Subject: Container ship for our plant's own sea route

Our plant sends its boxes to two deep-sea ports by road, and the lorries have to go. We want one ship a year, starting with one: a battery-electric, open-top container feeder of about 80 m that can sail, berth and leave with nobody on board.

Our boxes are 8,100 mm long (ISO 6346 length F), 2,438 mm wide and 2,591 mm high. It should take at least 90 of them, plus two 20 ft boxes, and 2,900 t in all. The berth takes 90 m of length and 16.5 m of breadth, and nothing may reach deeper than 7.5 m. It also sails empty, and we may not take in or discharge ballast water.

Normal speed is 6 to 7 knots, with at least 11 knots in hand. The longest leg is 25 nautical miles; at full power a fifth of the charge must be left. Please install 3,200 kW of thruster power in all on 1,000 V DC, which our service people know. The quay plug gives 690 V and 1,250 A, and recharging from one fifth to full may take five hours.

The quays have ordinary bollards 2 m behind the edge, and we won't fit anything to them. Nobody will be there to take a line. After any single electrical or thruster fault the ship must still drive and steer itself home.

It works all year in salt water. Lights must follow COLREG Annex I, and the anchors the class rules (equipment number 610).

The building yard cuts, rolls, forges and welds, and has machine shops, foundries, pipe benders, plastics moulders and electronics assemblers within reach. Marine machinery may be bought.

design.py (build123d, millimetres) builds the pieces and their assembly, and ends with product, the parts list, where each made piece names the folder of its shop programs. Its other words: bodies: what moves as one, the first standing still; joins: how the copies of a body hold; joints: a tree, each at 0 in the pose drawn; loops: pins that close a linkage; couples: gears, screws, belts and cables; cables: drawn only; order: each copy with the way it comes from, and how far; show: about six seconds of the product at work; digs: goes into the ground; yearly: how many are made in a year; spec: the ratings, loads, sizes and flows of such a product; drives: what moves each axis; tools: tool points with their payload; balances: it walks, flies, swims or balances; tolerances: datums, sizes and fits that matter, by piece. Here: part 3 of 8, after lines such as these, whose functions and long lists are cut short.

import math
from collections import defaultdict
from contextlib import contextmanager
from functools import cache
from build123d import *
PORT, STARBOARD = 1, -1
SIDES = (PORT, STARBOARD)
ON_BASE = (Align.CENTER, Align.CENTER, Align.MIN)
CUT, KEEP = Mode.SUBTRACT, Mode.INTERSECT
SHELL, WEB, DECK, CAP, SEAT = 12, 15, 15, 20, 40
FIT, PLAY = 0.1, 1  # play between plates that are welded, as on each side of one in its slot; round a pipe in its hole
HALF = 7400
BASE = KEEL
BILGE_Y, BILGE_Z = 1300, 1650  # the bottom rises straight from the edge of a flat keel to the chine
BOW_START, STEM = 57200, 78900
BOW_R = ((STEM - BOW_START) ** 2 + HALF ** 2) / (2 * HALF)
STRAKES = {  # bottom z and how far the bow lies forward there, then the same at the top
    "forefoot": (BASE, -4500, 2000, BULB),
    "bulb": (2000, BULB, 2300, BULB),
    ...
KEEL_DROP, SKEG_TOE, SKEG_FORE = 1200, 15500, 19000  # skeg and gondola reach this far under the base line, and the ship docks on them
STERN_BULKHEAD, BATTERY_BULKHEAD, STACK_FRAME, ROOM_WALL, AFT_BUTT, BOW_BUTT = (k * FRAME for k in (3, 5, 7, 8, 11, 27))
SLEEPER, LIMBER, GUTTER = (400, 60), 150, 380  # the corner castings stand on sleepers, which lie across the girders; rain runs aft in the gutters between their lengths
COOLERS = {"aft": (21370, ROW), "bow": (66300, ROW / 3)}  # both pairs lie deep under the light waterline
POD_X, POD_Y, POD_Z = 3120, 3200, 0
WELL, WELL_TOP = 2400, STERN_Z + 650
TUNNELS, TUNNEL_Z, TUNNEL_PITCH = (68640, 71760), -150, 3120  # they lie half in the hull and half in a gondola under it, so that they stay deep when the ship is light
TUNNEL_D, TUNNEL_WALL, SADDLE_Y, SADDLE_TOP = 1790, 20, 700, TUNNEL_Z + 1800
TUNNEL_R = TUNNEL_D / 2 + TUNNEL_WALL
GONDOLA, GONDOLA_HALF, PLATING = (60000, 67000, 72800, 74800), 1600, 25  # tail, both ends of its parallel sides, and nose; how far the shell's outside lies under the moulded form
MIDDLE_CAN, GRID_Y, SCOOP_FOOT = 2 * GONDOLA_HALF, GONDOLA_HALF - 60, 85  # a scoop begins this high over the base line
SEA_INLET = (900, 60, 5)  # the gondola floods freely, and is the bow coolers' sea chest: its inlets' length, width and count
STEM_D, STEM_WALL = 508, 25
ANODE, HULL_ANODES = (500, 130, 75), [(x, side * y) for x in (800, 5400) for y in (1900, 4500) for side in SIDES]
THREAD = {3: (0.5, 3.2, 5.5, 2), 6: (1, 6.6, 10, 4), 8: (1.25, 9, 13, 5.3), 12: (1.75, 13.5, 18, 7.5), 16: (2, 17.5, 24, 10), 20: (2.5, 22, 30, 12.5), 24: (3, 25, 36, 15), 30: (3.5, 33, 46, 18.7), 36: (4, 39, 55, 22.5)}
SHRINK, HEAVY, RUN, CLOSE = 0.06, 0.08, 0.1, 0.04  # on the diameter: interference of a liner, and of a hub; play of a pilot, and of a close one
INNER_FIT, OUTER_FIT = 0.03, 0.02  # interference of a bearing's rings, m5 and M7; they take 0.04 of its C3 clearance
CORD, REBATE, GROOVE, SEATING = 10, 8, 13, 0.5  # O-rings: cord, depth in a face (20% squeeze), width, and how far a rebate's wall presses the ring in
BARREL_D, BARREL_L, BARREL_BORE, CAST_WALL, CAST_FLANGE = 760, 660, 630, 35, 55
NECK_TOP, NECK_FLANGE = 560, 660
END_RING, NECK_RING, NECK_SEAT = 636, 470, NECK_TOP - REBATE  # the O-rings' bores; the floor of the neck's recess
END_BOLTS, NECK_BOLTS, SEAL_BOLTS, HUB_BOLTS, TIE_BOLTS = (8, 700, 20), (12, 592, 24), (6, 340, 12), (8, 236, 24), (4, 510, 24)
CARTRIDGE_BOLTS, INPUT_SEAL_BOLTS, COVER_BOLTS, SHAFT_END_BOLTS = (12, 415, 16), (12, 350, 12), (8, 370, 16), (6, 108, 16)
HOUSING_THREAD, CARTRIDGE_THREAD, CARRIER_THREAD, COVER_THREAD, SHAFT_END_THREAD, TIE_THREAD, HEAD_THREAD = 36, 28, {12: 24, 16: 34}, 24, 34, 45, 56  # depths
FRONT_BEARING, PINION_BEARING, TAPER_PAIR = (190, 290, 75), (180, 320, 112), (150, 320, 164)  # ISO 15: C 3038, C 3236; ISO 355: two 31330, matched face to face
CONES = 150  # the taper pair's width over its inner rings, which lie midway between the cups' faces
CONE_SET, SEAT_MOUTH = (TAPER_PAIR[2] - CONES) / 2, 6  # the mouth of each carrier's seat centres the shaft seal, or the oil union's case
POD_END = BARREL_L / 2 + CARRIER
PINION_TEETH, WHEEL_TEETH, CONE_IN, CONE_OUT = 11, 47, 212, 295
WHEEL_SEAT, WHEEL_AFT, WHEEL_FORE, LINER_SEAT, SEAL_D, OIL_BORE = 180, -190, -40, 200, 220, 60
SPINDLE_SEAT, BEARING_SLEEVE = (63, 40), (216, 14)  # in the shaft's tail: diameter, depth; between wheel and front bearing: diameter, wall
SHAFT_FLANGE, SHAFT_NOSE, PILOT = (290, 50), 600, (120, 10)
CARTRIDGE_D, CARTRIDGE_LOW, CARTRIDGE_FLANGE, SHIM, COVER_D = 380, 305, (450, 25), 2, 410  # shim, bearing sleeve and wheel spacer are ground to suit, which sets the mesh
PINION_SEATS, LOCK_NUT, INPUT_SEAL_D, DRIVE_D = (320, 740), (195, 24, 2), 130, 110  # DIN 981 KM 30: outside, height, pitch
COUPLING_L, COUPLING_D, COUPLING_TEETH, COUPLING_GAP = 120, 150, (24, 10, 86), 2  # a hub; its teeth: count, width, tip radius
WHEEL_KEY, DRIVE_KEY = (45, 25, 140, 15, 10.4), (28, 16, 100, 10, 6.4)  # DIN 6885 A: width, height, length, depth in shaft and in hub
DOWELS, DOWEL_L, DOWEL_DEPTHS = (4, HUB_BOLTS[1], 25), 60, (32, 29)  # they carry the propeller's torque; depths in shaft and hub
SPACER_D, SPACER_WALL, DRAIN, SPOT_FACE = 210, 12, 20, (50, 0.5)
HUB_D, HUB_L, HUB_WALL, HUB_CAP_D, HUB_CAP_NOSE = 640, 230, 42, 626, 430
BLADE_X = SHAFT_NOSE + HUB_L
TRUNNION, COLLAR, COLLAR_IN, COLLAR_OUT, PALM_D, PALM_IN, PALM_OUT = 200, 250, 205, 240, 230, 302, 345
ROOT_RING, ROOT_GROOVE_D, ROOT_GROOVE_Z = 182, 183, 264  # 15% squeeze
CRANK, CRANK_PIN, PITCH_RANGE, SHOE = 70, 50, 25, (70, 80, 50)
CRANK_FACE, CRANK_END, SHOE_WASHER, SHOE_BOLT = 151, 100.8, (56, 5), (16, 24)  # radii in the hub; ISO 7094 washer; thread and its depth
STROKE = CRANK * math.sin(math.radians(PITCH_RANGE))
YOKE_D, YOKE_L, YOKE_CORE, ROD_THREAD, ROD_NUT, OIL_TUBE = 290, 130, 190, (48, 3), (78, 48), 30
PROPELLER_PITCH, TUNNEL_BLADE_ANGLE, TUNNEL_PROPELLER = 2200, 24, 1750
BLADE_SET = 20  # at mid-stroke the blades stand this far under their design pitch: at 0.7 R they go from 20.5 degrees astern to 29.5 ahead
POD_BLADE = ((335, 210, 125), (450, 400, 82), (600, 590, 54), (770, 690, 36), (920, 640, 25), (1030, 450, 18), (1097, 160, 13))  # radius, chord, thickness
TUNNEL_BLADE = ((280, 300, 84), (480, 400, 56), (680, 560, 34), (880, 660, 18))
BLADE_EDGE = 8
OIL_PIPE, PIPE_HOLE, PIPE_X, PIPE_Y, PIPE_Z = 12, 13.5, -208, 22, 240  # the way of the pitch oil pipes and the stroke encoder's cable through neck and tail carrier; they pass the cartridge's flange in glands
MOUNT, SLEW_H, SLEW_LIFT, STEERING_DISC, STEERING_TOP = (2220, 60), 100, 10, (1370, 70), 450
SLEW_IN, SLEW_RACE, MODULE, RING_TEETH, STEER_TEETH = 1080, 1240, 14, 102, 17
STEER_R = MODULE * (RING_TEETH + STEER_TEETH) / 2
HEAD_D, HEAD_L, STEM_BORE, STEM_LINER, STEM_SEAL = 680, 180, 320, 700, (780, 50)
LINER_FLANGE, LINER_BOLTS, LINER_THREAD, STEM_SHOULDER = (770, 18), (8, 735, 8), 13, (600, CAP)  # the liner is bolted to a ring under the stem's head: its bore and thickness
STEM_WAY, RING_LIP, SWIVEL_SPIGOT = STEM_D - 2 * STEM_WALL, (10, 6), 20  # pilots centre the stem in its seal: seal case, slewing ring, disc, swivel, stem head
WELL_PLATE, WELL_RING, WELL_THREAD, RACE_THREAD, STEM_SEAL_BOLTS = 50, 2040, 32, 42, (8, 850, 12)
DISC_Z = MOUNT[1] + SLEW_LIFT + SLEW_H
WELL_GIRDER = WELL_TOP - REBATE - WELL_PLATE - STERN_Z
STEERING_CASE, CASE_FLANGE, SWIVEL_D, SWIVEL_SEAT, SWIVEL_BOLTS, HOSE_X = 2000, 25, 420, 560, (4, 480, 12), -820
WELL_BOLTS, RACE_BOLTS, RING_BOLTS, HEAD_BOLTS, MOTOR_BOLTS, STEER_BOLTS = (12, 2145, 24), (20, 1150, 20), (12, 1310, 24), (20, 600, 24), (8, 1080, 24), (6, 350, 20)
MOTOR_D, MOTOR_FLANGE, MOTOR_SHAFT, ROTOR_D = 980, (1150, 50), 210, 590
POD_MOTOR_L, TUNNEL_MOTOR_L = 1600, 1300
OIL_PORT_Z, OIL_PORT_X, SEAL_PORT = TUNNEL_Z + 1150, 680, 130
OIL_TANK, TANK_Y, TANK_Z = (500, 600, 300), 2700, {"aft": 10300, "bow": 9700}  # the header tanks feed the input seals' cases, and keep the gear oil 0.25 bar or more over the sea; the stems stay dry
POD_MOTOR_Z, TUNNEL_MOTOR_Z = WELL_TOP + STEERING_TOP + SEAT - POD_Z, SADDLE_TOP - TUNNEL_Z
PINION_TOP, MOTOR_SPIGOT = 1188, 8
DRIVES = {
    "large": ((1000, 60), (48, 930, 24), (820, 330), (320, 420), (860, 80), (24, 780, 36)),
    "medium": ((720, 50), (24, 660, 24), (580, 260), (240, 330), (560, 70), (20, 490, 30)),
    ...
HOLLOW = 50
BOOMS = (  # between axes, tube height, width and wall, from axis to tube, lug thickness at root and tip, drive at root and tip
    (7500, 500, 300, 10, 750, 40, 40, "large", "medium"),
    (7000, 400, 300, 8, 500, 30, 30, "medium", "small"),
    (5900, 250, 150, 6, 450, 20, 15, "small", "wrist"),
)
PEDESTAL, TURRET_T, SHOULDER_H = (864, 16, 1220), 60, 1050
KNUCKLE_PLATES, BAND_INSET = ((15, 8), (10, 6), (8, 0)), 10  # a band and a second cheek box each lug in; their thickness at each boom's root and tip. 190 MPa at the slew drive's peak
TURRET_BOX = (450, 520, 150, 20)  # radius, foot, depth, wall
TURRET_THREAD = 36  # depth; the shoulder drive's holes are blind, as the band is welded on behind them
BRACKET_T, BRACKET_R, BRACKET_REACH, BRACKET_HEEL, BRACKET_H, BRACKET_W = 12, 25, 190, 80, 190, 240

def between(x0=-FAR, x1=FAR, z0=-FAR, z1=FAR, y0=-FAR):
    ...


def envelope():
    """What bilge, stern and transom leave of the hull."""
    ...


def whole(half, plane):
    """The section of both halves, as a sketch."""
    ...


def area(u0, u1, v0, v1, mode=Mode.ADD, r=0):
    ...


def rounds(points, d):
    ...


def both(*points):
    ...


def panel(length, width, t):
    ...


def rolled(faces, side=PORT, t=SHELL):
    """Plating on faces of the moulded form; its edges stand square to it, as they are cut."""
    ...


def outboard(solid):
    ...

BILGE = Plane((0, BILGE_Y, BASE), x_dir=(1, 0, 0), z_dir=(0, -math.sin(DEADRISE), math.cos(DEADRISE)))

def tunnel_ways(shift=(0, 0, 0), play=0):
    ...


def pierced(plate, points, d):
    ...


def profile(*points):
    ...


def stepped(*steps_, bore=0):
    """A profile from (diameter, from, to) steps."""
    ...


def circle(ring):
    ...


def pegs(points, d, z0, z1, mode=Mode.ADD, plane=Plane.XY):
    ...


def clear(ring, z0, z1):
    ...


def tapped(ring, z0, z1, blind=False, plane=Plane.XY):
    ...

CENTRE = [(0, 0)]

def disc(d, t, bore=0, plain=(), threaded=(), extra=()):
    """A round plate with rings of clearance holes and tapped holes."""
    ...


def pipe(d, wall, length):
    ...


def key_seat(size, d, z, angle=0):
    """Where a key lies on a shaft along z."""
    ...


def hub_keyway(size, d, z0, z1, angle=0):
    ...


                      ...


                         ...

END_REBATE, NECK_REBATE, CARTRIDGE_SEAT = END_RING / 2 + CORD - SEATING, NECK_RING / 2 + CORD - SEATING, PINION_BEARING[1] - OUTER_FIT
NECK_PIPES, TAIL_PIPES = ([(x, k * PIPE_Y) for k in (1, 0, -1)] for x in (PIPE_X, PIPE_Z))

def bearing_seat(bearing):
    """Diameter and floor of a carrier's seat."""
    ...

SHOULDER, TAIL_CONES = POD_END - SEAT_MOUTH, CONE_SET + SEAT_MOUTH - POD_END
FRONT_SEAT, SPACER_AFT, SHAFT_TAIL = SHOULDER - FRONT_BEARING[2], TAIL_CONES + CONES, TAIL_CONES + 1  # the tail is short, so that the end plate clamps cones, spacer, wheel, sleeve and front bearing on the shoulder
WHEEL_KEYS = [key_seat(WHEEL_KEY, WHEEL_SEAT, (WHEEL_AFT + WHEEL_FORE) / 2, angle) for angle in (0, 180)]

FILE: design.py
SHAFT_STEPS = (  # diameter, from, to
    (TAPER_PAIR[0] + INNER_FIT, SHAFT_TAIL, WHEEL_AFT + 1), (WHEEL_SEAT + HEAVY, WHEEL_AFT + 1, WHEEL_FORE + 2),
    (FRONT_BEARING[0] - 2, WHEEL_FORE + 2, FRONT_SEAT + 2), (FRONT_BEARING[0] + INNER_FIT, FRONT_SEAT + 2, SHOULDER), (LINER_SEAT, SHOULDER, SHAFT_NOSE - SHAFT_FLANGE[1]),
    (SHAFT_FLANGE[0], SHAFT_NOSE - SHAFT_FLANGE[1], SHAFT_NOSE), (PILOT[0] - RUN, SHAFT_NOSE, SHAFT_NOSE + PILOT[1]),
)
LEAD_IN = 1


def chamfered(steps_):
    """(r, z) corners of a stepped outside, with a lead-in at each outer edge."""
    points = []
    for k, (d, z0, z1) in enumerate(steps_):
        r = d / 2
        points += [(r - LEAD_IN, z0), (r, z0 + LEAD_IN)] if k == 0 or d > steps_[k - 1][0] + 2 * LEAD_IN + 0.5 else [(r, z0)]
        points += [(r, z1 - LEAD_IN), (r - LEAD_IN, z1)] if k == len(steps_) - 1 or d > steps_[k + 1][0] + 2 * LEAD_IN + 0.5 else [(r, z1)]
    return points


def make_propeller_shaft():
    with BuildPart() as shaft:
        revolve(profile((OIL_BORE / 2, SHAFT_TAIL), *chamfered(SHAFT_STEPS), (OIL_BORE / 2, SHAFT_STEPS[-1][2])), Axis.Z)
        pegs(CENTRE, SPINDLE_SEAT[0], SHAFT_TAIL, SHAFT_TAIL + SPINDLE_SEAT[1], CUT)
        tapped(HUB_BOLTS, SHAFT_NOSE, SHAFT_NOSE - SHAFT_FLANGE[1])
        tapped(SHAFT_END_BOLTS, SHAFT_TAIL, SHAFT_TAIL + SHAFT_END_THREAD, True)
        pegs(circle(DOWELS), DOWELS[2], SHAFT_NOSE, SHAFT_NOSE - DOWEL_DEPTHS[0], CUT)
        with Locations(*WHEEL_KEYS):
            add(make_wheel_key(), mode=CUT)
    return shaft.part


def make_shaft_liner():
    """The seal's lips run on it, and its skirt keeps the sea off the shaft's flange."""
    r, back, skirt = (LINER_SEAT - SHRINK) / 2, SHAFT_NOSE - SHAFT_FLANGE[1], (SHAFT_FLANGE[0] + RUN) / 2
    with BuildPart() as liner:
        revolve(profile((r, POD_END + 6), (SEAL_D / 2 - 3, POD_END + 6), (SEAL_D / 2, POD_END + 16), (SEAL_D / 2, back - 8), (skirt + 8, back - 8), (skirt + 8, SHAFT_NOSE), (skirt, SHAFT_NOSE), (skirt, back), (r, back)), Axis.Z)
    return liner.part


SPACER_BORE, SLEEVE_L = TAPER_PAIR[0] + 2 * RUN, PINION_SEATS[1] - PINION_SEATS[0] - PINION_BEARING[2]


def make_wheel_spacer(): return pipe(SPACER_D, (SPACER_D - SPACER_BORE) / 2, WHEEL_AFT - SPACER_AFT)
def make_bearing_sleeve(): return pipe(BEARING_SLEEVE[0], BEARING_SLEEVE[1] - RUN, FRONT_SEAT - WHEEL_FORE)
def make_inner_pinion_spacer(): return pipe(PINION_BEARING[0] + 2 * SPACER_WALL, SPACER_WALL, SLEEVE_L + CONE_SET)
def make_outer_pinion_spacer(): return pipe(PINION_BEARING[1] - 2 * RUN, SPACER_WALL - RUN, SLEEVE_L)
def make_pinion_shim(): return disc(CARTRIDGE_FLANGE[0], SHIM, CARTRIDGE_D + 2, [CARTRIDGE_BOLTS], extra=[(NECK_PIPES, PIPE_HOLE)])  # it is laid in flange sealant


CUPS_TOP, NUT_Z, CARTRIDGE_FOOT = PINION_SEATS[1] + TAPER_PAIR[2], PINION_SEATS[1] + CONE_SET + CONES, NECK_SEAT + SHIM
CARTRIDGE_TOP, CARTRIDGE_HEAD, CARTRIDGE_LIP, CARTRIDGE_PILOT = CUPS_TOP + 10, CARTRIDGE_FOOT + CARTRIDGE_FLANGE[1], 296, NECK_TOP - CAST_FLANGE - 10
CARTRIDGE_RELIEF = (PINION_SEATS[0] + PINION_BEARING[2] + 10, PINION_SEATS[1] - 10)


def make_pinion_cartridge(stock=0):
    """The input seal's spigot clamps both outer rings and their spacer on its lip."""
    r, seat, flange, (low, high) = CARTRIDGE_D / 2, CARTRIDGE_SEAT / 2 - stock, CARTRIDGE_FLANGE[0] / 2, CARTRIDGE_RELIEF
    pilot = r - RUN / 2 + stock
    with BuildPart() as cartridge:
        revolve(profile((CARTRIDGE_LIP / 2, CARTRIDGE_LOW), (r - 8, CARTRIDGE_LOW), (r - 3, CARTRIDGE_PILOT - 10), (pilot, CARTRIDGE_PILOT), (pilot, CARTRIDGE_FOOT - stock), (flange, CARTRIDGE_FOOT - stock), (flange, CARTRIDGE_HEAD),
                        (r, CARTRIDGE_HEAD), (r, CARTRIDGE_TOP + stock), (seat + 2, CARTRIDGE_TOP + stock), (seat, CARTRIDGE_TOP - 4), (seat, high), (seat + 2, high - 4), (seat + 2, low + 4), (seat, low),
                        (seat, PINION_SEATS[0] + stock), (CARTRIDGE_LIP / 2, PINION_SEATS[0] + stock)), Axis.Z)
        if not stock:
            clear(CARTRIDGE_BOLTS, CARTRIDGE_FOOT, CARTRIDGE_HEAD)
            pegs(NECK_PIPES, PIPE_HOLE, CARTRIDGE_FOOT, CARTRIDGE_HEAD, CUT)
            tapped(INPUT_SEAL_BOLTS, CARTRIDGE_TOP, CARTRIDGE_TOP - COVER_THREAD, True)
    return cartridge.part


def make_pinion_lock_nut():
    with BuildPart() as nut:
        add(pipe(LOCK_NUT[0], (LOCK_NUT[0] - TAPER_PAIR[0]) / 2, LOCK_NUT[1]))
        with PolarLocations(LOCK_NUT[0] / 2, 4):
            Box(14, 16, LOCK_NUT[1], align=ON_BASE, mode=CUT)
    return nut.part


def lips(d, *heights):
    """(r, z) corners of a seal's bore, upward. The lips are drawn as fitted, in one with their case."""
    return [point for z in heights for point in ((d / 2 + 3, z - 5), ((d + RUN) / 2, z - 1), ((d + RUN) / 2, z + 1), (d / 2 + 3, z + 5))]


INPUT_SEAL_FLANGE, INPUT_SEAL_DOME, INPUT_SEAL_H = CAP, 45, 95


def make_input_seal():
    bore, spigot, down = INPUT_SEAL_D / 2 + 3, (PINION_BEARING[1] - RUN) / 2, CUPS_TOP - CARTRIDGE_TOP
    with BuildPart() as seal:
        revolve(profile((spigot - 15, down), (spigot - 1, down), (spigot, down + 1), (spigot, 0), (CARTRIDGE_D / 2, 0), (CARTRIDGE_D / 2, INPUT_SEAL_FLANGE), (spigot - 5, INPUT_SEAL_FLANGE), (spigot - 5, INPUT_SEAL_DOME), (100, INPUT_SEAL_DOME), (100, INPUT_SEAL_H),
                        (bore, INPUT_SEAL_H), *lips(INPUT_SEAL_D, 55, 80)[::-1], (bore, INPUT_SEAL_FLANGE), (spigot - 15, INPUT_SEAL_FLANGE)), Axis.Z)
        clear(INPUT_SEAL_BOLTS, 0, INPUT_SEAL_FLANGE)
    return seal.part


CONE, KEY_IN = PINION_TEETH / WHEEL_TEETH, COUPLING_L / 2
PINION_KEY, MOTOR_KEY = key_seat(DRIVE_KEY, DRIVE_D, PINION_TOP - KEY_IN), key_seat(DRIVE_KEY, DRIVE_D, KEY_IN - MOTOR_SHAFT)
PINION_THREAD = (NUT_Z - 2, NUT_Z + LOCK_NUT[1] + 4)
PINION_STEPS = (
    (200, CARTRIDGE_LOW, PINION_SEATS[0]), (PINION_BEARING[0] + INNER_FIT, PINION_SEATS[0], PINION_SEATS[0] + PINION_BEARING[2] - 2), (PINION_BEARING[0] - 2 * RUN, PINION_SEATS[0] + PINION_BEARING[2] - 2, PINION_SEATS[1] - 2),
    (TAPER_PAIR[0] + INNER_FIT, PINION_SEATS[1] - 2, PINION_THREAD[0]), (TAPER_PAIR[0], *PINION_THREAD), (INPUT_SEAL_D, PINION_THREAD[1], PINION_TOP - COUPLING_L), (DRIVE_D, PINION_TOP - COUPLING_L, PINION_TOP),
)


def make_bevel_wheel():
    with BuildPart() as wheel:
        revolve(profile((WHEEL_SEAT / 2, WHEEL_AFT), (140, WHEEL_AFT), (150, -130), (CONE_OUT, -120), (CONE_OUT, -CONE * CONE_OUT - 0.5), (CONE_IN, -CONE * CONE_IN - 0.5),
                        (CONE_IN - 10, -85), (150, -85), (135, WHEEL_FORE), (WHEEL_SEAT / 2, WHEEL_FORE)), Axis.Z)
        for angle in (0, 180):
            hub_keyway(WHEEL_KEY, WHEEL_SEAT, WHEEL_AFT, WHEEL_FORE, angle)
    return wheel.part


def make_bevel_pinion():
    with BuildPart() as pinion:
        revolve(profile((0, CONE_IN), (CONE * CONE_IN - 0.5, CONE_IN), (CONE * CONE_OUT - 0.5, CONE_OUT), (CONE * CONE_OUT - 0.5, CARTRIDGE_LOW), *chamfered(PINION_STEPS), (0, PINION_TOP)), Axis.Z)
        add(PINION_KEY * make_coupling_key(), mode=CUT)
    return pinion.part


def coupling_teeth(z0, z1, play=0, mode=Mode.ADD):
    """They are drawn straight-sided."""
    count, width, tip = COUPLING_TEETH
    with BuildSketch(Plane.XY.offset(z0), mode=Mode.PRIVATE) as teeth:
        with PolarLocations(tip - 8, count):
            Rectangle(16 + 2 * play, width + 2 * play)
    extrude(teeth.sketch, amount=z1 - z0, mode=mode)


def make_coupling_sleeve():
    """It is shrunk on the lower shaft's end, at z = 0, and stands open upward."""
    with BuildPart() as sleeve:
        revolve(stepped((COUPLING_D, -COUPLING_L, -20), (200, -20, 70), bore=DRIVE_D - HEAVY), Axis.Z)
        revolve(profile((0, 0), (COUPLING_D / 2 + 2, 0), (COUPLING_D / 2 + 2, 64), (COUPLING_D / 2 + 8, 70), (0, 70)), Axis.Z, mode=CUT)
        coupling_teeth(0, 70, RUN, CUT)
        hub_keyway(DRIVE_KEY, DRIVE_D, -COUPLING_L, 0)
    return sleeve.part


def make_coupling_hub():
    """It is shrunk on the upper shaft's end on the bench, and slides into the sleeve."""
    with BuildPart() as hub:
        add(pipe(COUPLING_D, (COUPLING_D - DRIVE_D + HEAVY) / 2, COUPLING_L))
        coupling_teeth(10, 50)
        hub_keyway(DRIVE_KEY, DRIVE_D, 0, COUPLING_L)
    return hub.part


DRIVE_SHAFT_L = {kind: z - MOTOR_SHAFT - COUPLING_GAP - PINION_TOP for kind, z in (("Pod", POD_MOTOR_Z), ("Tunnel", TUNNEL_MOTOR_Z))}  # at 0.25 degrees a mesh, the short one takes 1.7 mm of offset
DRIVE_SHAFT_KEYS = {kind: [key_seat(DRIVE_KEY, DRIVE_D, z) for z in (KEY_IN, length - KEY_IN)] for kind, length in DRIVE_SHAFT_L.items()}


def drive_shaft(kind):
    with BuildPart() as shaft:
        pegs(CENTRE, DRIVE_D, 0, DRIVE_SHAFT_L[kind])
        with Locations(*DRIVE_SHAFT_KEYS[kind]):
            add(make_coupling_key(), mode=CUT)
    return shaft.part


def make_pod_drive_shaft(): return drive_shaft("Pod")
def make_tunnel_drive_shaft(): return drive_shaft("Tunnel")


COVER_BORE = 280


def make_thrust_cover(): return disc(COVER_D, CAP, COVER_BORE, [COVER_BOLTS])
def make_thrust_ring(): return pipe(TAPER_PAIR[1] - 2 * RUN, (TAPER_PAIR[1] - COVER_BORE) / 2 - RUN, SEAT_MOUTH)  # under the flat cover it clamps the cups
def make_shaft_end_plate(): return disc(200, CAP, SPINDLE_SEAT[0] + 2, [SHAFT_END_BOLTS])


def spigot(bearing, bore):
    """(r, z) corners of a spigot under z = 0, which enters a bearing's seat and clamps its outer ring."""
    r = (bearing_seat(bearing)[0] - CLOSE) / 2
    return [(bore / 2, -SEAT_MOUTH), (r - LEAD_IN, -SEAT_MOUTH), (r, LEAD_IN - SEAT_MOUTH), (r, 0)]


def make_shaft_seal():
    bore = SEAL_D / 2 + 3
    with BuildPart() as seal:
        revolve(profile((bore, 5), (125, 5), *spigot(FRONT_BEARING, 250), (190, 0), (190, CAP), (150, CAP), (150, 110), (bore, 110), *lips(SEAL_D, 35, 65, 95)[::-1]), Axis.Z)
        clear(SEAL_BOLTS, 0, CAP)
    return seal.part


def make_oil_union_case():
    r, bore = COVER_BORE / 2, SPINDLE_SEAT[0] / 2 + RUN
    with BuildPart() as case:
        revolve(profile(*spigot(TAPER_PAIR, COVER_BORE), (COVER_D / 2, 0), (COVER_D / 2, CAP), (r + 20, CAP), (r + 20, 70), (75, 70), (75, 200), (0, 200), (0, 181), (bore, 181), (bore, 50), (r, 50)), Axis.Z)
        clear(COVER_BOLTS, 0, CAP)
    return case.part

def make_oil_union_spindle():
    """It is pressed into the shaft's own ground seat."""
    with BuildPart() as spindle:
        revolve(stepped((SPINDLE_SEAT[0] + SHRINK, -POD_END - SHAFT_TAIL - SPINDLE_SEAT[1] + 2, 180), bore=OIL_TUBE + RUN), Axis.Z)
    return spindle.part


# ---------------------------------------------------------------- propellers

def radial(k):
    return Plane((0, 0, 0), x_dir=(0, 0, 1), z_dir=Vector(1, 0, 0).rotate(Axis.Z, 90 * k))


def hub_half(stock, front):
    """Split in the blades' plane at z = 0. Its faces, and the cap's, are closed with anaerobic flange sealant."""
    with BuildPart() as hub:
        revolve(profile((0, -stock), (HUB_D / 2, -stock), (HUB_D / 2 - 6, HUB_L + stock), (0, HUB_L + stock)), Axis.Z)
        add(hub_room(stock), mode=CUT)
        if not stock:
            clear(HUB_BOLTS, HUB_L - HUB_WALL, HUB_L)
            if front:
                clear(TIE_BOLTS, 0, HUB_L)
            else:
                tapped(TIE_BOLTS, 0, TIE_THREAD, True)
                pegs(circle(DOWELS), DOWELS[2], HUB_L, HUB_L - DOWEL_DEPTHS[1], CUT)
    return hub.part


def hub_room(stock):
    r = HUB_D / 2 - HUB_WALL
    with BuildPart() as room:
        revolve(profile((0, -20), (r, -20), (r, HUB_L - HUB_WALL - 6), (r - 6, HUB_L - HUB_WALL), (PILOT[0] / 2 - stock, HUB_L - HUB_WALL), (PILOT[0] / 2 - stock, HUB_L + 20), (0, HUB_L + 20)), Axis.Z)
        for k in range(4):
            pegs(CENTRE, COLLAR + 8, COLLAR_OUT + 0.2 - stock, HUB_D, CUT, radial(k))
        pegs(circle(TIE_BOLTS), 64, -30, HUB_L, CUT)
        for k in range(4):
            pegs(CENTRE, TRUNNION - 2 * stock, 0, HUB_D / 2 + 20, plane=radial(k))
            pegs(CENTRE, PALM_D + 6 - 2 * stock, PALM_IN - 2 * RUN + stock, HUB_D / 2 + 20, plane=radial(k))
    return room.part


def make_inner_hub_half(stock=0): return hub_half(stock, False)
def make_outer_hub_half(stock=0): return hub_half(stock, True)


def blade_section(radius, chord, thickness, angle):
    with BuildSketch(Plane.XY.offset(radius).rotated((0, 0, 90 - angle))) as section:
        with BuildLine():
            for face in SIDES:
                ThreePointArc((-chord / 2, face * BLADE_EDGE / 2), (0, face * thickness / 2), (chord / 2, face * BLADE_EDGE / 2))
                Line((face * chord / 2, -BLADE_EDGE / 2), (face * chord / 2, BLADE_EDGE / 2))
        make_face()
    return section.sketch


def pitch_angle(radius):
    return math.degrees(math.atan(PROPELLER_PITCH / (math.tau * radius))) - BLADE_SET


def root_groove(stock=0):
    r, floor, z0, z1 = TRUNNION / 2 - RUN + stock, ROOT_GROOVE_D / 2 + stock, ROOT_GROOVE_Z + stock / 2, ROOT_GROOVE_Z + GROOVE - stock / 2
    return [(r, z0), (floor, z0), (floor, z1), (r, z1)]


def make_port_pod_blade(stock=0):
    """z is radial and x the propeller's axis. The collar lies inside the hub, the palm outside; the crank pin turns in a shoe."""
    r = TRUNNION / 2 - RUN + stock
    with BuildPart() as blade:
        loft([blade_section(*row, pitch_angle(row[0])) for row in POD_BLADE])
        revolve(profile((55, COLLAR_IN), (COLLAR / 2, COLLAR_IN), (COLLAR / 2, COLLAR_OUT + stock), (r, COLLAR_OUT + stock), *root_groove(stock), (r, PALM_IN - stock), (PALM_D / 2, PALM_IN - stock), (PALM_D / 2 - 3, PALM_OUT),
                        (0, PALM_OUT), (0, PALM_OUT - 20), (55, PALM_OUT - 40)), Axis.Z)
        with BuildSketch(Plane.XY.offset(COLLAR_IN)):
            with Locations((0, CRANK + 12)):
                SlotOverall(CRANK_PIN + 24, CRANK_PIN + 2, rotation=90)
        extrude(amount=CRANK_FACE - COLLAR_IN)
        pegs([(0, CRANK)], CRANK_PIN - 2 * RUN + 2 * stock, CRANK_END, COLLAR_IN)
        if not stock:
            d, depth = SHOE_BOLT
            pegs([(0, CRANK)], d, CRANK_END, CRANK_END + depth, CUT)
            pegs([(0, CRANK)], d - THREAD[d][0], CRANK_END, CRANK_END + depth + 2 * THREAD[d][0], CUT)
    return blade.part


def make_starboard_pod_blade(stock=0): return mirror(make_port_pod_blade(stock), Plane.XZ)


def make_tunnel_propeller(stock=0):
    """Hub and four symmetric blades in one casting; z is its axis, from the shaft's flange."""
    r = HUB_D / 2
    with BuildPart() as blade:
        loft([blade_section(*row, TUNNEL_BLADE_ANGLE) for row in TUNNEL_BLADE])
    with BuildPart() as propeller:
        with Locations(*[Pos(Z=HUB_L) * radial(k).location for k in range(4)]):
            add(blade.part)
        pegs(CENTRE, TUNNEL_PROPELLER, 0, 2 * HUB_L, KEEP)
        revolve(profile((0, -stock), (r - 6, -stock), (r, HUB_L), (r - 6, 2 * HUB_L + stock), (0, 2 * HUB_L + stock)), Axis.Z)
        revolve(profile((0, -1), (PILOT[0] / 2 - stock, -1), (PILOT[0] / 2 - stock, HUB_WALL), (r - HUB_WALL - 10, HUB_WALL), (r - HUB_WALL, HUB_WALL + 10), (r - HUB_WALL, 2 * HUB_L - TIE_THREAD - 10),
                        (r - HUB_WALL - 10, 2 * HUB_L - TIE_THREAD), (205, 2 * HUB_L - TIE_THREAD), (205, 2 * HUB_L + 1), (0, 2 * HUB_L + 1)), Axis.Z, mode=CUT)
        if not stock:
            clear(HUB_BOLTS, 0, HUB_WALL)
            pegs(circle(DOWELS), DOWELS[2], 0, DOWEL_DEPTHS[1], CUT)
            tapped(TIE_BOLTS, 2 * HUB_L, 2 * HUB_L - TIE_THREAD)
    return propeller.part


YOKE_STEPS = ((YOKE_D, -YOKE_L / 2, -SHOE[0] / 2), (YOKE_CORE, -SHOE[0] / 2, SHOE[0] / 2), (YOKE_D, SHOE[0] / 2, YOKE_L / 2))


def make_crank_shoe():
    with BuildPart() as shoe:
        with BuildSketch():
            Rectangle(SHOE[0] - 2 * RUN, SHOE[1])
            Circle(CRANK_PIN / 2, mode=CUT)
        extrude(amount=SHOE[2])
    return shoe.part


def make_pitch_yoke():
    with BuildPart() as yoke:
        revolve(stepped(*YOKE_STEPS, bore=ROD_THREAD[0] + RUN), Axis.Z)
    return yoke.part


def make_rod_nut():
    """It is run on by hand; its jack bolts then stretch the rod to 400 kN, with no torque on the piston."""
    with BuildPart() as nut:
        add(pipe(ROD_NUT[0], (ROD_NUT[0] - ROD_THREAD[0]) / 2, ROD_NUT[1]))
        pegs(circle((8, (ROD_NUT[0] + ROD_THREAD[0]) / 2)), 12, ROD_NUT[1], ROD_NUT[1] + 12)
    return nut.part


PISTON_Z, PISTON = 90, (140, 40)


def make_pitch_cylinder():
    with BuildPart() as barrel:
        revolve(stepped((PILOT[0] - RUN, -PILOT[1], 0), (SHAFT_FLANGE[0], 0, 38), (180, 38, 200)), Axis.Z)
        pegs(CENTRE, PISTON[0] + RUN, PISTON_Z - PISTON[1] / 2 - STROKE, PISTON_Z + PISTON[1] / 2 + STROKE, CUT)
        pegs(CENTRE, 70 + RUN, -PILOT[1], PISTON_Z, CUT)
        tapped(HUB_BOLTS, 0, 38)
    return barrel.part


ROD_END = -HUB_L - YOKE_L / 2 - ROD_NUT[1] - 6


def make_pitch_piston():
    """Its twin oil tube runs through the hollow shaft and slides in the union's spindle."""
    with BuildPart() as piston:
        revolve(stepped((OIL_TUBE, -BLADE_X - HUB_L - POD_END - 90, ROD_END), (ROD_THREAD[0], ROD_END, YOKE_L / 2 - HUB_L), (70, YOKE_L / 2 - HUB_L, PISTON_Z - PISTON[1] / 2), (PISTON[0], PISTON_Z - PISTON[1] / 2, PISTON_Z + PISTON[1] / 2)), Axis.Z)
    return piston.part


# ---------------------------------------------------------------- steering gear, wells and tunnels

HEAD_Z = WELL_TOP + DISC_Z - HEAD_L - POD_Z


def make_stem_flange(): return disc(NECK_FLANGE, SEAT, STEM_WAY, [NECK_BOLTS])
def make_pod_stem(): return pipe(STEM_D, STEM_WALL, HEAD_Z - NECK_TOP - SEAT)
def make_stem_shoulder(): return disc(LINER_FLANGE[0], STEM_SHOULDER[1], STEM_SHOULDER[0], [LINER_BOLTS])
def make_well_ring(): return disc(MOUNT[0], REBATE, WELL_RING + 2 * (CORD - SEATING), [WELL_BOLTS])
def make_steering_disc(): return disc(*STEERING_DISC, STEM_BORE, [RING_BOLTS, HEAD_BOLTS])
def make_steering_flange(): return disc(MOUNT[0], CASE_FLANGE, STEERING_CASE - 30, [WELL_BOLTS])
def make_steering_case(): return pipe(STEERING_CASE + 2 * WEB, WEB, STEERING_TOP - MOUNT[1] - CASE_FLANGE)
def make_swivel_seat(): return disc(SWIVEL_SEAT, CAP, SWIVEL_D + 4, [SWIVEL_BOLTS])


TUNNEL_STEM_L, STEM_PORT = TUNNEL_MOTOR_Z - NECK_TOP - 2 * SEAT, (OIL_PORT_Z - TUNNEL_Z - NECK_TOP - SEAT, 22)
MOUNT_THREADS = ((RACE_BOLTS, RACE_THREAD), (STEM_SEAL_BOLTS, COVER_THREAD))


def make_tunnel_stem():
    with BuildPart() as stem:
        add(pipe(STEM_D, STEM_WALL, TUNNEL_STEM_L))
        pegs([(0, STEM_PORT[0])], STEM_PORT[1], 0, -STEM_D, CUT, Plane.XZ)
    return stem.part


def make_mounting_plate():
    """The sea lies under it, so its threads are blind."""
    with BuildPart() as plate:
        add(disc(*MOUNT, STEM_SEAL[0], [WELL_BOLTS]))
        for ring, depth in MOUNT_THREADS:
            tapped(ring, MOUNT[1], MOUNT[1] - depth, True)
    return plate.part


def make_stem_seal():
    """Its case is piloted in the mounting plate, and its flange pilots the slewing ring."""
    bore, case, flange = STEM_LINER / 2 + 3, STEM_SEAL[0] / 2 - RUN / 2, (SLEW_IN - RUN) / 2
    with BuildPart() as seal:
        revolve(profile((bore, -STEM_SEAL[1]), (case - 2, -STEM_SEAL[1]), (case, 4 - STEM_SEAL[1]), (case, 0), (flange, 0), (flange, CAP - 4), (flange - 2, CAP), (bore, CAP), *lips(STEM_LINER, -38, -15, 8)[::-1]), Axis.Z)
        clear(STEM_SEAL_BOLTS, 0, CAP)
    return seal.part


def make_stem_liner():
    """It is shrunk on after the stem is welded and ground, and its flange is bolted down on an O-ring; its cone leads it up through the lips."""
    r, bore, rebate, (flange_d, flange_t) = STEM_LINER / 2, (HEAD_D - HEAVY) / 2, HEAD_D / 2 + CORD - SEATING, LINER_FLANGE
    with BuildPart() as liner:
        revolve(profile((bore, REBATE), (rebate, REBATE), (rebate, 0), (flange_d / 2, 0), (flange_d / 2, flange_t), (r, flange_t), (r, HEAD_L - 30), (r - 6, HEAD_L - 2), (bore, HEAD_L - 2)), Axis.Z)
        tapped(LINER_BOLTS, 0, LINER_THREAD, True)
    return liner.part


def make_oil_header_tank():
    with BuildPart() as tank:
        with BuildSketch():
            RectangleRounded(*OIL_TANK[:2], 40)
        extrude(amount=OIL_TANK[2])
    return tank.part


def make_steering_cover():
    motors = [(0, side * STEER_R) for side in SIDES]
    return disc(STEERING_CASE + 80, SEAT, SWIVEL_SEAT + 4 * FIT, (), [MOTOR_BOLTS], [(motors, 292), ([(HOSE_X, 0)], 120), ([(x + u, y + v) for x, y in motors for u, v in circle(STEER_BOLTS)], STEER_BOLTS[2])])


def make_stem_head():
    with BuildPart() as head:
        add(pipe(HEAD_D, (HEAD_D - STEM_BORE) / 2, HEAD_L))
        tapped(HEAD_BOLTS, HEAD_L, HEAD_L - HEAD_THREAD, True)
    return head.part


def gear_outline(teeth, phase):
    """Involute teeth of 20 degrees, with 1 mm of backlash a wheel."""
    pitch_r, alpha = MODULE * teeth / 2, math.radians(20)
    base_r, root_r, tip_r = pitch_r * math.cos(alpha), pitch_r - 1.25 * MODULE, pitch_r + MODULE
    inv = lambda a: math.tan(a) - a
    half = lambda r: (math.pi * MODULE / 2 - 1) / (2 * pitch_r) + inv(alpha) - inv(math.acos(min(base_r / r, 1)))
    radii = (root_r, pitch_r, tip_r) if root_r > base_r else (root_r, base_r, pitch_r, pitch_r + MODULE / 2, tip_r)
    flank = [(r, -half(r)) for r in radii] + [(r, half(r)) for r in radii[::-1]]
    with BuildSketch() as outline:
        Polygon(*[(r * math.cos(t), r * math.sin(t)) for k in range(teeth) for r, a in flank for t in [math.radians(phase) + math.tau * k / teeth + a]], align=None)
    return outline.sketch


def make_slewing_ring_inner():
    with BuildPart() as ring:
        add(pipe(SLEW_RACE - 0.2, (SLEW_RACE - 0.2 - SLEW_IN) / 2, SLEW_H))
        clear(RACE_BOLTS, 0, SLEW_H)
        pegs(circle(RACE_BOLTS), 33, SLEW_H - 21, SLEW_H, CUT)
    return ring.part


def make_slewing_ring_gear():
    with BuildPart() as ring:
        extrude(gear_outline(RING_TEETH, 90 + 180 / RING_TEETH), amount=SLEW_H)
        pegs(CENTRE, STEERING_DISC[0] + 2 * RING_LIP[0], SLEW_H, SLEW_H + RING_LIP[1])
        pegs(CENTRE, STEERING_DISC[0] + RUN, SLEW_H, SLEW_H + RING_LIP[1], CUT)
        pegs(CENTRE, SLEW_RACE, 0, SLEW_H, CUT)
        tapped(RING_BOLTS, SLEW_H, SLEW_H - HEAD_THREAD)
    return ring.part


def make_steering_motor():
    with BuildPart() as case:
        revolve(stepped((290, -200, 0), (400, 0, 30), (290, 30, 380), (220, 380, 420), (260, 420, 800), (200, 800, 930)), Axis.Z)
        pegs(CENTRE, 100 + RUN, -200, 100, CUT)
        clear(STEER_BOLTS, 0, 30)
        with Locations((170, 0, 600)):
            Box(110, 120, 150)
    return case.part


PINION_DROP = STEERING_TOP + SEAT - MOUNT[1] - SLEW_LIFT


def make_steering_pinion():
    with BuildPart() as pinion:
        extrude(Pos(Z=-PINION_DROP) * gear_outline(STEER_TEETH, -90), amount=SLEW_H)
        pegs(CENTRE, 100, SLEW_H - PINION_DROP, 99.9)
    return pinion.part


SWIVEL_H, SWIVEL_FOOT = STEERING_TOP - DISC_Z, STEERING_DISC[1] + 25


def make_swivel_rotor():
    with BuildPart() as rotor:
        revolve(stepped((STEM_BORE - RUN, -SWIVEL_SPIGOT, 0), (STEM_BORE + SHRINK, 0, STEERING_DISC[1]), (360, STEERING_DISC[1], SWIVEL_FOOT), (STEM_BORE, SWIVEL_FOOT, SWIVEL_H), bore=240), Axis.Z)
        chamfer(rotor.edges().group_by(Axis.Z)[0].sort_by(SortBy.RADIUS)[-1], 6)
    return rotor.part


def make_swivel_stator():
    with BuildPart() as stator:
        revolve(stepped((520, SWIVEL_FOOT + 0.1, SWIVEL_H), (SWIVEL_D, SWIVEL_H, SWIVEL_H + SEAT - 5), bore=STEM_BORE + RUN), Axis.Z)
        tapped(SWIVEL_BOLTS, SWIVEL_H, SWIVEL_H - COVER_THREAD)
    return stator.part


def motor_stator(length, piloted=False):
    with BuildPart() as stator:
        revolve(stepped((MOTOR_FLANGE[0], 0, MOTOR_FLANGE[1]), (MOTOR_D - 60, MOTOR_FLANGE[1], 220), (MOTOR_D, 220, length - 200), (MOTOR_D - 60, length - 200, length), (240, length, length + 160)), Axis.Z)
        with Locations((MOTOR_D / 2 + 90, 0, length - 550)):
            Box(300, 520, 480)
        if piloted:
            revolve(profile((STEM_WAY / 2 - 30, -MOTOR_SPIGOT), *chamfered([(STEM_WAY - RUN, -MOTOR_SPIGOT, 2)]), (STEM_WAY / 2 - 30, 2)), Axis.Z)
        pegs(CENTRE, ROTOR_D + 10, 150, length - 150, CUT)
        pegs(CENTRE, DRIVE_D + RUN, 0, length + 0.1, CUT)
        clear(MOTOR_BOLTS, 0, MOTOR_FLANGE[1])
    return stator.part


def motor_rotor(length):
    with BuildPart() as rotor:
        revolve(stepped((DRIVE_D, -MOTOR_SHAFT, 150.1), (180, 150.1, 380), (ROTOR_D, 380, length - 380), (DRIVE_D, length - 380, length)), Axis.Z)
        add(MOTOR_KEY * make_coupling_key(), mode=CUT)
    return rotor.part


def make_pod_motor_stator(): return motor_stator(POD_MOTOR_L)
def make_pod_motor_rotor(): return motor_rotor(POD_MOTOR_L)
def make_tunnel_motor_stator(): return motor_stator(TUNNEL_MOTOR_L, True)
def make_tunnel_motor_rotor(): return motor_rotor(TUNNEL_MOTOR_L)
def make_well_girder(): return panel(WELL, WELL_GIRDER, CAP)  # in the wells' bay it also lies along the shell and under the bollards


def make_well_top():
    with BuildPart() as plate:
        with BuildSketch():
            Rectangle(WELL, WELL + 2 * CAP)
            rounds(CENTRE, 1500)
        extrude(amount=WELL_PLATE)
        tapped(WELL_BOLTS, WELL_PLATE, WELL_PLATE - WELL_THREAD, True)
    return plate.part


def make_tunnel_motor_seat():
    """The pinion's cartridge goes down through its bore, which then centres the motor."""
    with BuildPart() as plate:
        with BuildSketch():
            Rectangle(TUNNEL_PITCH - 2 * WEB, 2 * SADDLE_Y + 200)
            rounds(CENTRE, STEM_WAY)
            rounds(circle(MOTOR_BOLTS), MOTOR_BOLTS[2])
            rounds(both((OIL_PORT_X, 0)), 60)
        extrude(amount=SEAT)
    return plate.part


def make_tunnel_saddle():
    with BuildPart() as plate:
        with BuildSketch():
            area(-TUNNEL_PITCH / 2, TUNNEL_PITCH / 2 - WEB, BASE, SADDLE_TOP - SEAT)
            rounds([(0, TUNNEL_Z)], 2 * (TUNNEL_R + FIT))
        extrude(amount=CAP)
    return plate.part


def tunnel_wall(k):
    return tunnel_ways()[k].faces().filter_by(GeomType.CYLINDER)[0]


def tunnel_length(k, face):
    return Part() + (Pos(-TUNNELS[k], 0, -TUNNEL_Z) * rolled(face.faces().sort_by(SortBy.AREA)[-1:], t=-TUNNEL_WALL)).solids()


def make_tunnel_middle_can():
    """It lies under both saddles, with the stem's hole on top."""
    with BuildPart() as kept:
        with BuildSketch(Plane.XY.offset(TUNNEL_Z - TUNNEL_D)):
            with Locations((TUNNELS[0], 0)):
                Rectangle(2 * TUNNEL_D, MIDDLE_CAN)
        extrude(amount=2 * TUNNEL_D)
        with BuildSketch(Plane.XY.offset(TUNNEL_Z)):
            with Locations((TUNNELS[0], 0)):
                Ellipse((STEM_D / 2 + FIT) * (1 + 2 * TUNNEL_WALL / TUNNEL_D), STEM_D / 2 + FIT)
        extrude(amount=TUNNEL_D, mode=CUT)
    return tunnel_length(0, tunnel_wall(0) & kept.part)


@cache
def outer_bow():
    """The outside of bottom and forefoot to port, drawn on over the centre line."""
    z0, shift0, z1, shift1 = STRAKES["forefoot"]
    with BuildPart() as bow:
        with BuildSketch(Plane((BOW_START + shift0, HALF - BOW_R, z0))):
            Circle(BOW_R)
        extrude(amount=math.hypot(shift1 - shift0, z1 - z0), dir=(shift1 - shift0, 0, z1 - z0))
        add(envelope() & between(x0=BOW_BUTT, y0=-BILGE_Y), mode=KEEP)
    return bow.part.moved(Pos(Z=-PLATING))


def tunnel_scoop(k):
    """It carries the tunnel's crown on from the gondola's side, and ends a little proud of the bottom; the fore one of the forefoot too."""
    forefoot = outer_bow().faces().filter_by(GeomType.EXTRUSION)[0]
    touch = forefoot.closest_points(Vector(TUNNELS[1] + TUNNEL_R / 2, GONDOLA_HALF + TUNNEL_R, 0))[0]
    wall = tunnel_wall(k)
    for plane in (Plane.ZX.offset(GONDOLA_HALF), *[Plane(touch, z_dir=-forefoot.normal_at(touch))] * k, BILGE.offset(-PLATING), Plane.XY.offset(SCOOP_FOOT)):
        wall = wall.split(plane)
    return tunnel_length(k, wall)


def make_aft_tunnel_scoop(): return tunnel_scoop(0)  # it is turned round for starboard
def make_port_fore_tunnel_scoop(): return tunnel_scoop(1)
def make_starboard_fore_tunnel_scoop(): return mirror(tunnel_scoop(1), Plane.XZ)
def make_gondola_web(): return pierced(panel(2 * (GONDOLA_HALF - SHELL), KEEL_DROP - CAP, WEB), [(GONDOLA_HALF - SHELL, KEEL_DROP / 2)], LIMBER)


def gondola_plan(inset=0):
    """The port half."""
    tail, aft_end, fore_end_, nose = GONDOLA
    with BuildSketch() as plan:
        with BuildLine():
            Line((aft_end, GONDOLA_HALF - inset), (fore_end_, GONDOLA_HALF - inset))
            TangentArc((aft_end, GONDOLA_HALF - inset), (tail + inset, 0), tangent=(-1, 0))
            TangentArc((fore_end_, GONDOLA_HALF - inset), (nose - inset, 0), tangent=(1, 0))
            Line((tail + inset, 0), (nose - inset, 0))
        make_face()
    return plan.sketch


def gondola_side(side):
    with BuildPart() as body:
        extrude(gondola_plan(SHELL).moved(Pos(Z=CAP - KEEL_DROP)), amount=2 * KEEL_DROP, dir=(0, 0, 1))
    wall = (Shell(outboard(body.part)) - outer_bow()).cut(*tunnel_ways(play=FIT))
    return rolled(wall.faces(), side)


def make_port_gondola_side(): return gondola_side(PORT)
def make_starboard_gondola_side(): return gondola_side(STARBOARD)


def make_gondola_floor():
    length, width, count = SEA_INLET
    with BuildPart() as plate:
        with BuildSketch():
            add(whole(gondola_plan(), Plane.XZ))
            with Locations(*[(COOLERS["bow"][0], side * COOLERS["bow"][1]) for side in SIDES]), GridLocations(0, 2 * width, 1, count):
                Rectangle(length, width, mode=CUT)
        extrude(amount=CAP, dir=(0, 0, 1))
    return plate.part


def make_tunnel_grid():
    with BuildPart() as grid:
        with BuildSketch():
            Circle(TUNNEL_D / 2 - FIT)
            Circle(TUNNEL_D / 2 - 35, mode=CUT)
            with GridLocations(350, 0, 4, 1):
                Rectangle(25, TUNNEL_D)
            Rectangle(TUNNEL_D, 25)
            Circle(TUNNEL_D / 2 - FIT, mode=KEEP)
        extrude(amount=CAP)
    return grid.part


def make_anode():
    length, width, height = ANODE
    with BuildPart() as block:
        with BuildSketch():
            Rectangle(length, width)
        extrude(amount=height, taper=10)
    return block.part


# ---------------------------------------------------------------- mooring arms and winches

def drive_face(size):
    """From a drive's seat to its output face."""
    return DRIVES[size][0][1] + DRIVES[size][4][1]


def drive_case(size):
    (flange_d, flange_t), bolts, (gear_d, gear_l), (motor_d, motor_l), (output_d, _), _ = DRIVES[size]
    with BuildPart() as case:
        revolve(stepped((0.8 * motor_d, -gear_l - motor_l, -gear_l - 0.75 * motor_l), (motor_d, -gear_l - 0.75 * motor_l, -gear_l), (0.75 * gear_d, -gear_l, -0.6 * gear_l), (gear_d, -0.6 * gear_l, 0), (flange_d, 0, flange_t), bore=HOLLOW), Axis.Z)
        pegs(CENTRE, 0.8 * output_d + RUN, -0.3 * gear_l, flange_t, CUT)
        clear(bolts, 0, flange_t)
    return case.part


def output_thread(size):
    (_, flange_t), (*_, d) = DRIVES[size][4:]
    return min(2.5 * d, flange_t - 4)


def drive_output(size):
    (_, flange_t), _, (_, gear_l), _, (output_d, output_t), bolts = DRIVES[size]
    with BuildPart() as output:
        revolve(stepped((0.8 * output_d, 0.1 - 0.3 * gear_l, flange_t + 2), (output_d, flange_t + 2, drive_face(size)), bore=HOLLOW), Axis.Z)
        tapped(bolts, drive_face(size), drive_face(size) - output_thread(size))
    return output.part


def make_large_drive_case(): return drive_case("large")
def make_large_drive_output(): return drive_output("large")
def make_medium_drive_case(): return drive_case("medium")
def make_medium_drive_output(): return drive_output("medium")
def make_small_drive_case(): return drive_case("small")
def make_small_drive_output(): return drive_output("small")
def make_wrist_drive_case(): return drive_case("wrist")
def make_wrist_drive_output(): return drive_output("wrist")
def make_winch_drive_case(): return drive_case("winch")
def make_winch_drive_output(): return drive_output("winch")


def eye_lean(radius, length, height):
    return math.atan2(height / 2, length) + math.acos(radius / math.hypot(length, height / 2))


def eye(radius, length, height):
    """A round end at the origin that tapers to a straight end of that height at x = length."""
    lean = eye_lean(radius, length, height)
    touch = (radius * math.cos(lean), radius * math.sin(lean))
    with BuildSketch() as outline:
        with BuildLine():
            ThreePointArc(touch, (-radius, 0), (touch[0], -touch[1]))
            Polyline(touch, (length, height / 2), (length, -height / 2), (touch[0], -touch[1]))
        make_face()
    return outline.sketch


def case_holes(size):
    rounds(CENTRE, DRIVES[size][2][0] + 2)
    rounds(circle(DRIVES[size][1]), DRIVES[size][1][2])


def output_holes(size):
    rounds(CENTRE, HOLLOW + 20)
    rounds(circle(DRIVES[size][5]), THREAD[DRIVES[size][5][2]][1])  # the faces are masked from the paint, to grip


def socket_room(ring):
    return ring[1] + 2.5 * ring[2]


def lug_outline(k, tip):
    _, height, _, wall, start, _, _, root, far = BOOMS[k]
    radius = DRIVES[far][0][0] / 2 + 30 if tip else 5 * math.ceil((socket_room(DRIVES[root][5]) / 2 + KNUCKLE_PLATES[k][0] + BAND_INSET) / 5)
    return radius, start + 1.8 * height, height - 6 * wall


def lug(k, tip):
    root_t, tip_t, root, far = BOOMS[k][5:]
    with BuildPart() as plate:
        with BuildSketch():
            add(eye(*lug_outline(k, tip)))
            case_holes(far) if tip else output_holes(root)
        extrude(amount=tip_t if tip else root_t, dir=(0, 0, 1))
    return plate.part


def cheek(k, tip):
    """It laps the tube opposite the lug; its hole passes the wrench, or the drive's motor."""
    root, far = BOOMS[k][7:]
    with BuildPart() as plate:
        with BuildSketch():
            add(eye(*lug_outline(k, tip)))
            rounds(CENTRE, DRIVES[far][2][0] if tip else socket_room(DRIVES[root][5]))
        extrude(amount=KNUCKLE_PLATES[k][tip], dir=(0, 0, 1))
    return plate.part


def band(outline, t, width, leg):
    """It runs round an eye, just inside its edge, and on along both flanks."""
    lean, r = eye_lean(*outline), outline[0] - BAND_INSET
    touch = lambda radius, side, run=0: (radius * math.cos(lean) + run * math.sin(lean), side * (radius * math.sin(lean) - run * math.cos(lean)))
    with BuildPart() as strip:
        with BuildSketch():
            with BuildLine():
                for radius in (r, r - t):
                    ThreePointArc(touch(radius, PORT), (-radius, 0), touch(radius, STARBOARD))
                for side in SIDES:
                    Polyline(touch(r, side), touch(r, side, leg), touch(r - t, side, leg), touch(r - t, side))
            make_face()
        extrude(amount=width, dir=(0, 0, 1))
    return strip.part


def lug_band(k, tip):
    """Its legs end just clear of the tube."""
    (_, height, width), outline, t = BOOMS[k][:3], lug_outline(k, tip), KNUCKLE_PLATES[k][tip]
    lean = eye_lean(*outline)
    return band(outline, t, width, round(((outline[0] - BAND_INSET - t) * math.sin(lean) - height / 2 - 5) / math.cos(lean), -1))


def box_section(width, height, wall, plane):
    with BuildSketch(plane) as section:
        RectangleRounded(width, height, 2 * wall)
        RectangleRounded(width - 2 * wall, height - 2 * wall, wall, mode=CUT)
    return section.sketch


def boom_tube(k):
    length, height, width, wall, start = BOOMS[k][:5]
    with BuildPart() as tube:
        extrude(box_section(height, width, wall, Plane.YZ), amount=length - 2 * start)
    return tube.part


def boom_cap(k):
    _, height, width, wall = BOOMS[k][:4]
    with BuildPart() as cap:
        with BuildSketch():
            RectangleRounded(height - wall, width - wall, 1.5 * wall)
            rounds(CENTRE, HOLLOW + 20)
        extrude(amount=6)
    return cap.part


def make_grommet():
    with BuildPart() as grommet:
        revolve(stepped((HOLLOW + 21, -8, 6), (HOLLOW + 34, 6, 10), bore=HOLLOW), Axis.Z)
    return grommet.part


def make_main_boom(): return boom_tube(0)
def make_main_root_lug(): return lug(0, False)
def make_main_tip_lug(): return lug(0, True)
def make_main_root_band(): return lug_band(0, False)
def make_main_tip_band(): return lug_band(0, True)
def make_main_root_cheek(): return cheek(0, False)
def make_main_tip_cheek(): return cheek(0, True)
def make_main_boom_cap(): return boom_cap(0)
def make_middle_boom(): return boom_tube(1)
def make_middle_root_lug(): return lug(1, False)
def make_middle_tip_lug(): return lug(1, True)
def make_middle_root_band(): return lug_band(1, False)
def make_middle_tip_band(): return lug_band(1, True)
def make_middle_root_cheek(): return cheek(1, False)
def make_middle_tip_cheek(): return cheek(1, True)
def make_middle_boom_cap(): return boom_cap(1)
def make_outer_boom(): return boom_tube(2)
def make_outer_root_lug(): return lug(2, False)
def make_outer_root_band(): return lug_band(2, False)
def make_outer_root_cheek(): return cheek(2, False)
def make_outer_boom_cap(): return boom_cap(2)
def make_deck_pad(): return disc(1100, SEAT, 300)  # under a pedestal, and over a chain locker
def make_pedestal(): return pipe(*PEDESTAL)
def make_pedestal_ring(): return disc(DRIVES["large"][0][0] + 60, SEAT, DRIVES["large"][2][0] + 2, (), [DRIVES["large"][1]])
def make_turret_base(): return disc(DRIVES["large"][4][0], TURRET_T, 140, [DRIVES["large"][5]])


LIDAR_X, LIDAR_BOLTS = 330, [(-65, 0), (65, 0)]


def make_outer_tip_lug():
    with BuildPart() as plate:
        add(lug(2, True))
        pegs([(LIDAR_X + x, y) for x, y in LIDAR_BOLTS], 12, 0, BOOMS[2][6], CUT)
    return plate.part


def make_turret_cheek():
    with BuildPart() as plate:
        with BuildSketch():
            add(eye(DRIVES["large"][0][0] / 2 + 30, SHOULDER_H, 600))
            rounds(CENTRE, DRIVES["large"][2][0] + 2)
            rounds([(SHOULDER_H, 0)], 140)
        extrude(amount=TURRET_T, dir=(0, 0, 1))
        tapped(DRIVES["large"][1], TURRET_T, TURRET_T - TURRET_THREAD, True)
    return plate.part


TURRET_OUTLINE, TURRET_CABLE = (TURRET_BOX[0], SHOULDER_H, TURRET_BOX[1]), 300


def make_turret_band():
    """With the back plate it closes the turret to a box, which carries the slewing torque."""
    lean = eye_lean(*TURRET_OUTLINE)
    return band(TURRET_OUTLINE, TURRET_BOX[3], TURRET_BOX[2], (SHOULDER_H - FIT - (TURRET_BOX[0] - BAND_INSET) * math.cos(lean)) / math.sin(lean))


def make_turret_back():
    with BuildPart() as plate:
        with BuildSketch():
            add(eye(*TURRET_OUTLINE))
            rounds(CENTRE, 0.75 * DRIVES["large"][2][0] + 15)
            rounds([(SHOULDER_H - TURRET_CABLE, 0)], 100)
        extrude(amount=WEB, dir=(0, 0, 1))
    return plate.part


BRACKET_SEAT = Plane((BRACKET_REACH - BRACKET_T, 0, BRACKET_H), x_dir=(0, 1, 0), z_dir=(1, 0, 0))


def make_wrist_bracket():
    half, inner = BRACKET_W / 2, BRACKET_REACH - BRACKET_T
    with BuildPart() as bracket:
        with BuildSketch(Plane.XZ) as section:
            Polygon((-BRACKET_HEEL, 0), (BRACKET_REACH, 0), (BRACKET_REACH, BRACKET_H + half), (inner, BRACKET_H + half), (inner, BRACKET_T), (-BRACKET_HEEL, BRACKET_T), align=None)
            fillet(section.vertices().sort_by_distance((inner, BRACKET_T))[0], BRACKET_R)
            fillet(section.vertices().sort_by_distance((BRACKET_REACH, 0))[0], BRACKET_R + BRACKET_T)
        extrude(amount=half, both=True)
        pegs(CENTRE, HOLLOW, 0, BRACKET_T, CUT)
        clear(DRIVES["wrist"][5], 0, BRACKET_T)
        pegs(CENTRE, DRIVES["wrist"][2][0] + 2, 0, BRACKET_T, CUT, BRACKET_SEAT)
        tapped(DRIVES["wrist"][1], 0, BRACKET_T, plane=BRACKET_SEAT)
    return bracket.part


def make_magnet_gripper():
    with BuildPart() as magnet:
        revolve(profile((15, 0), (70, 0), (90, 40), (90, 130), (110, 170), (100, 170), (75, 130), (0, 130), (0, 20), (15, 20)), Axis.Z)
        clear(DRIVES["wrist"][5], 0, 15)
        pegs(circle(DRIVES["wrist"][5]), 20, 15, 131, CUT)
    return magnet.part
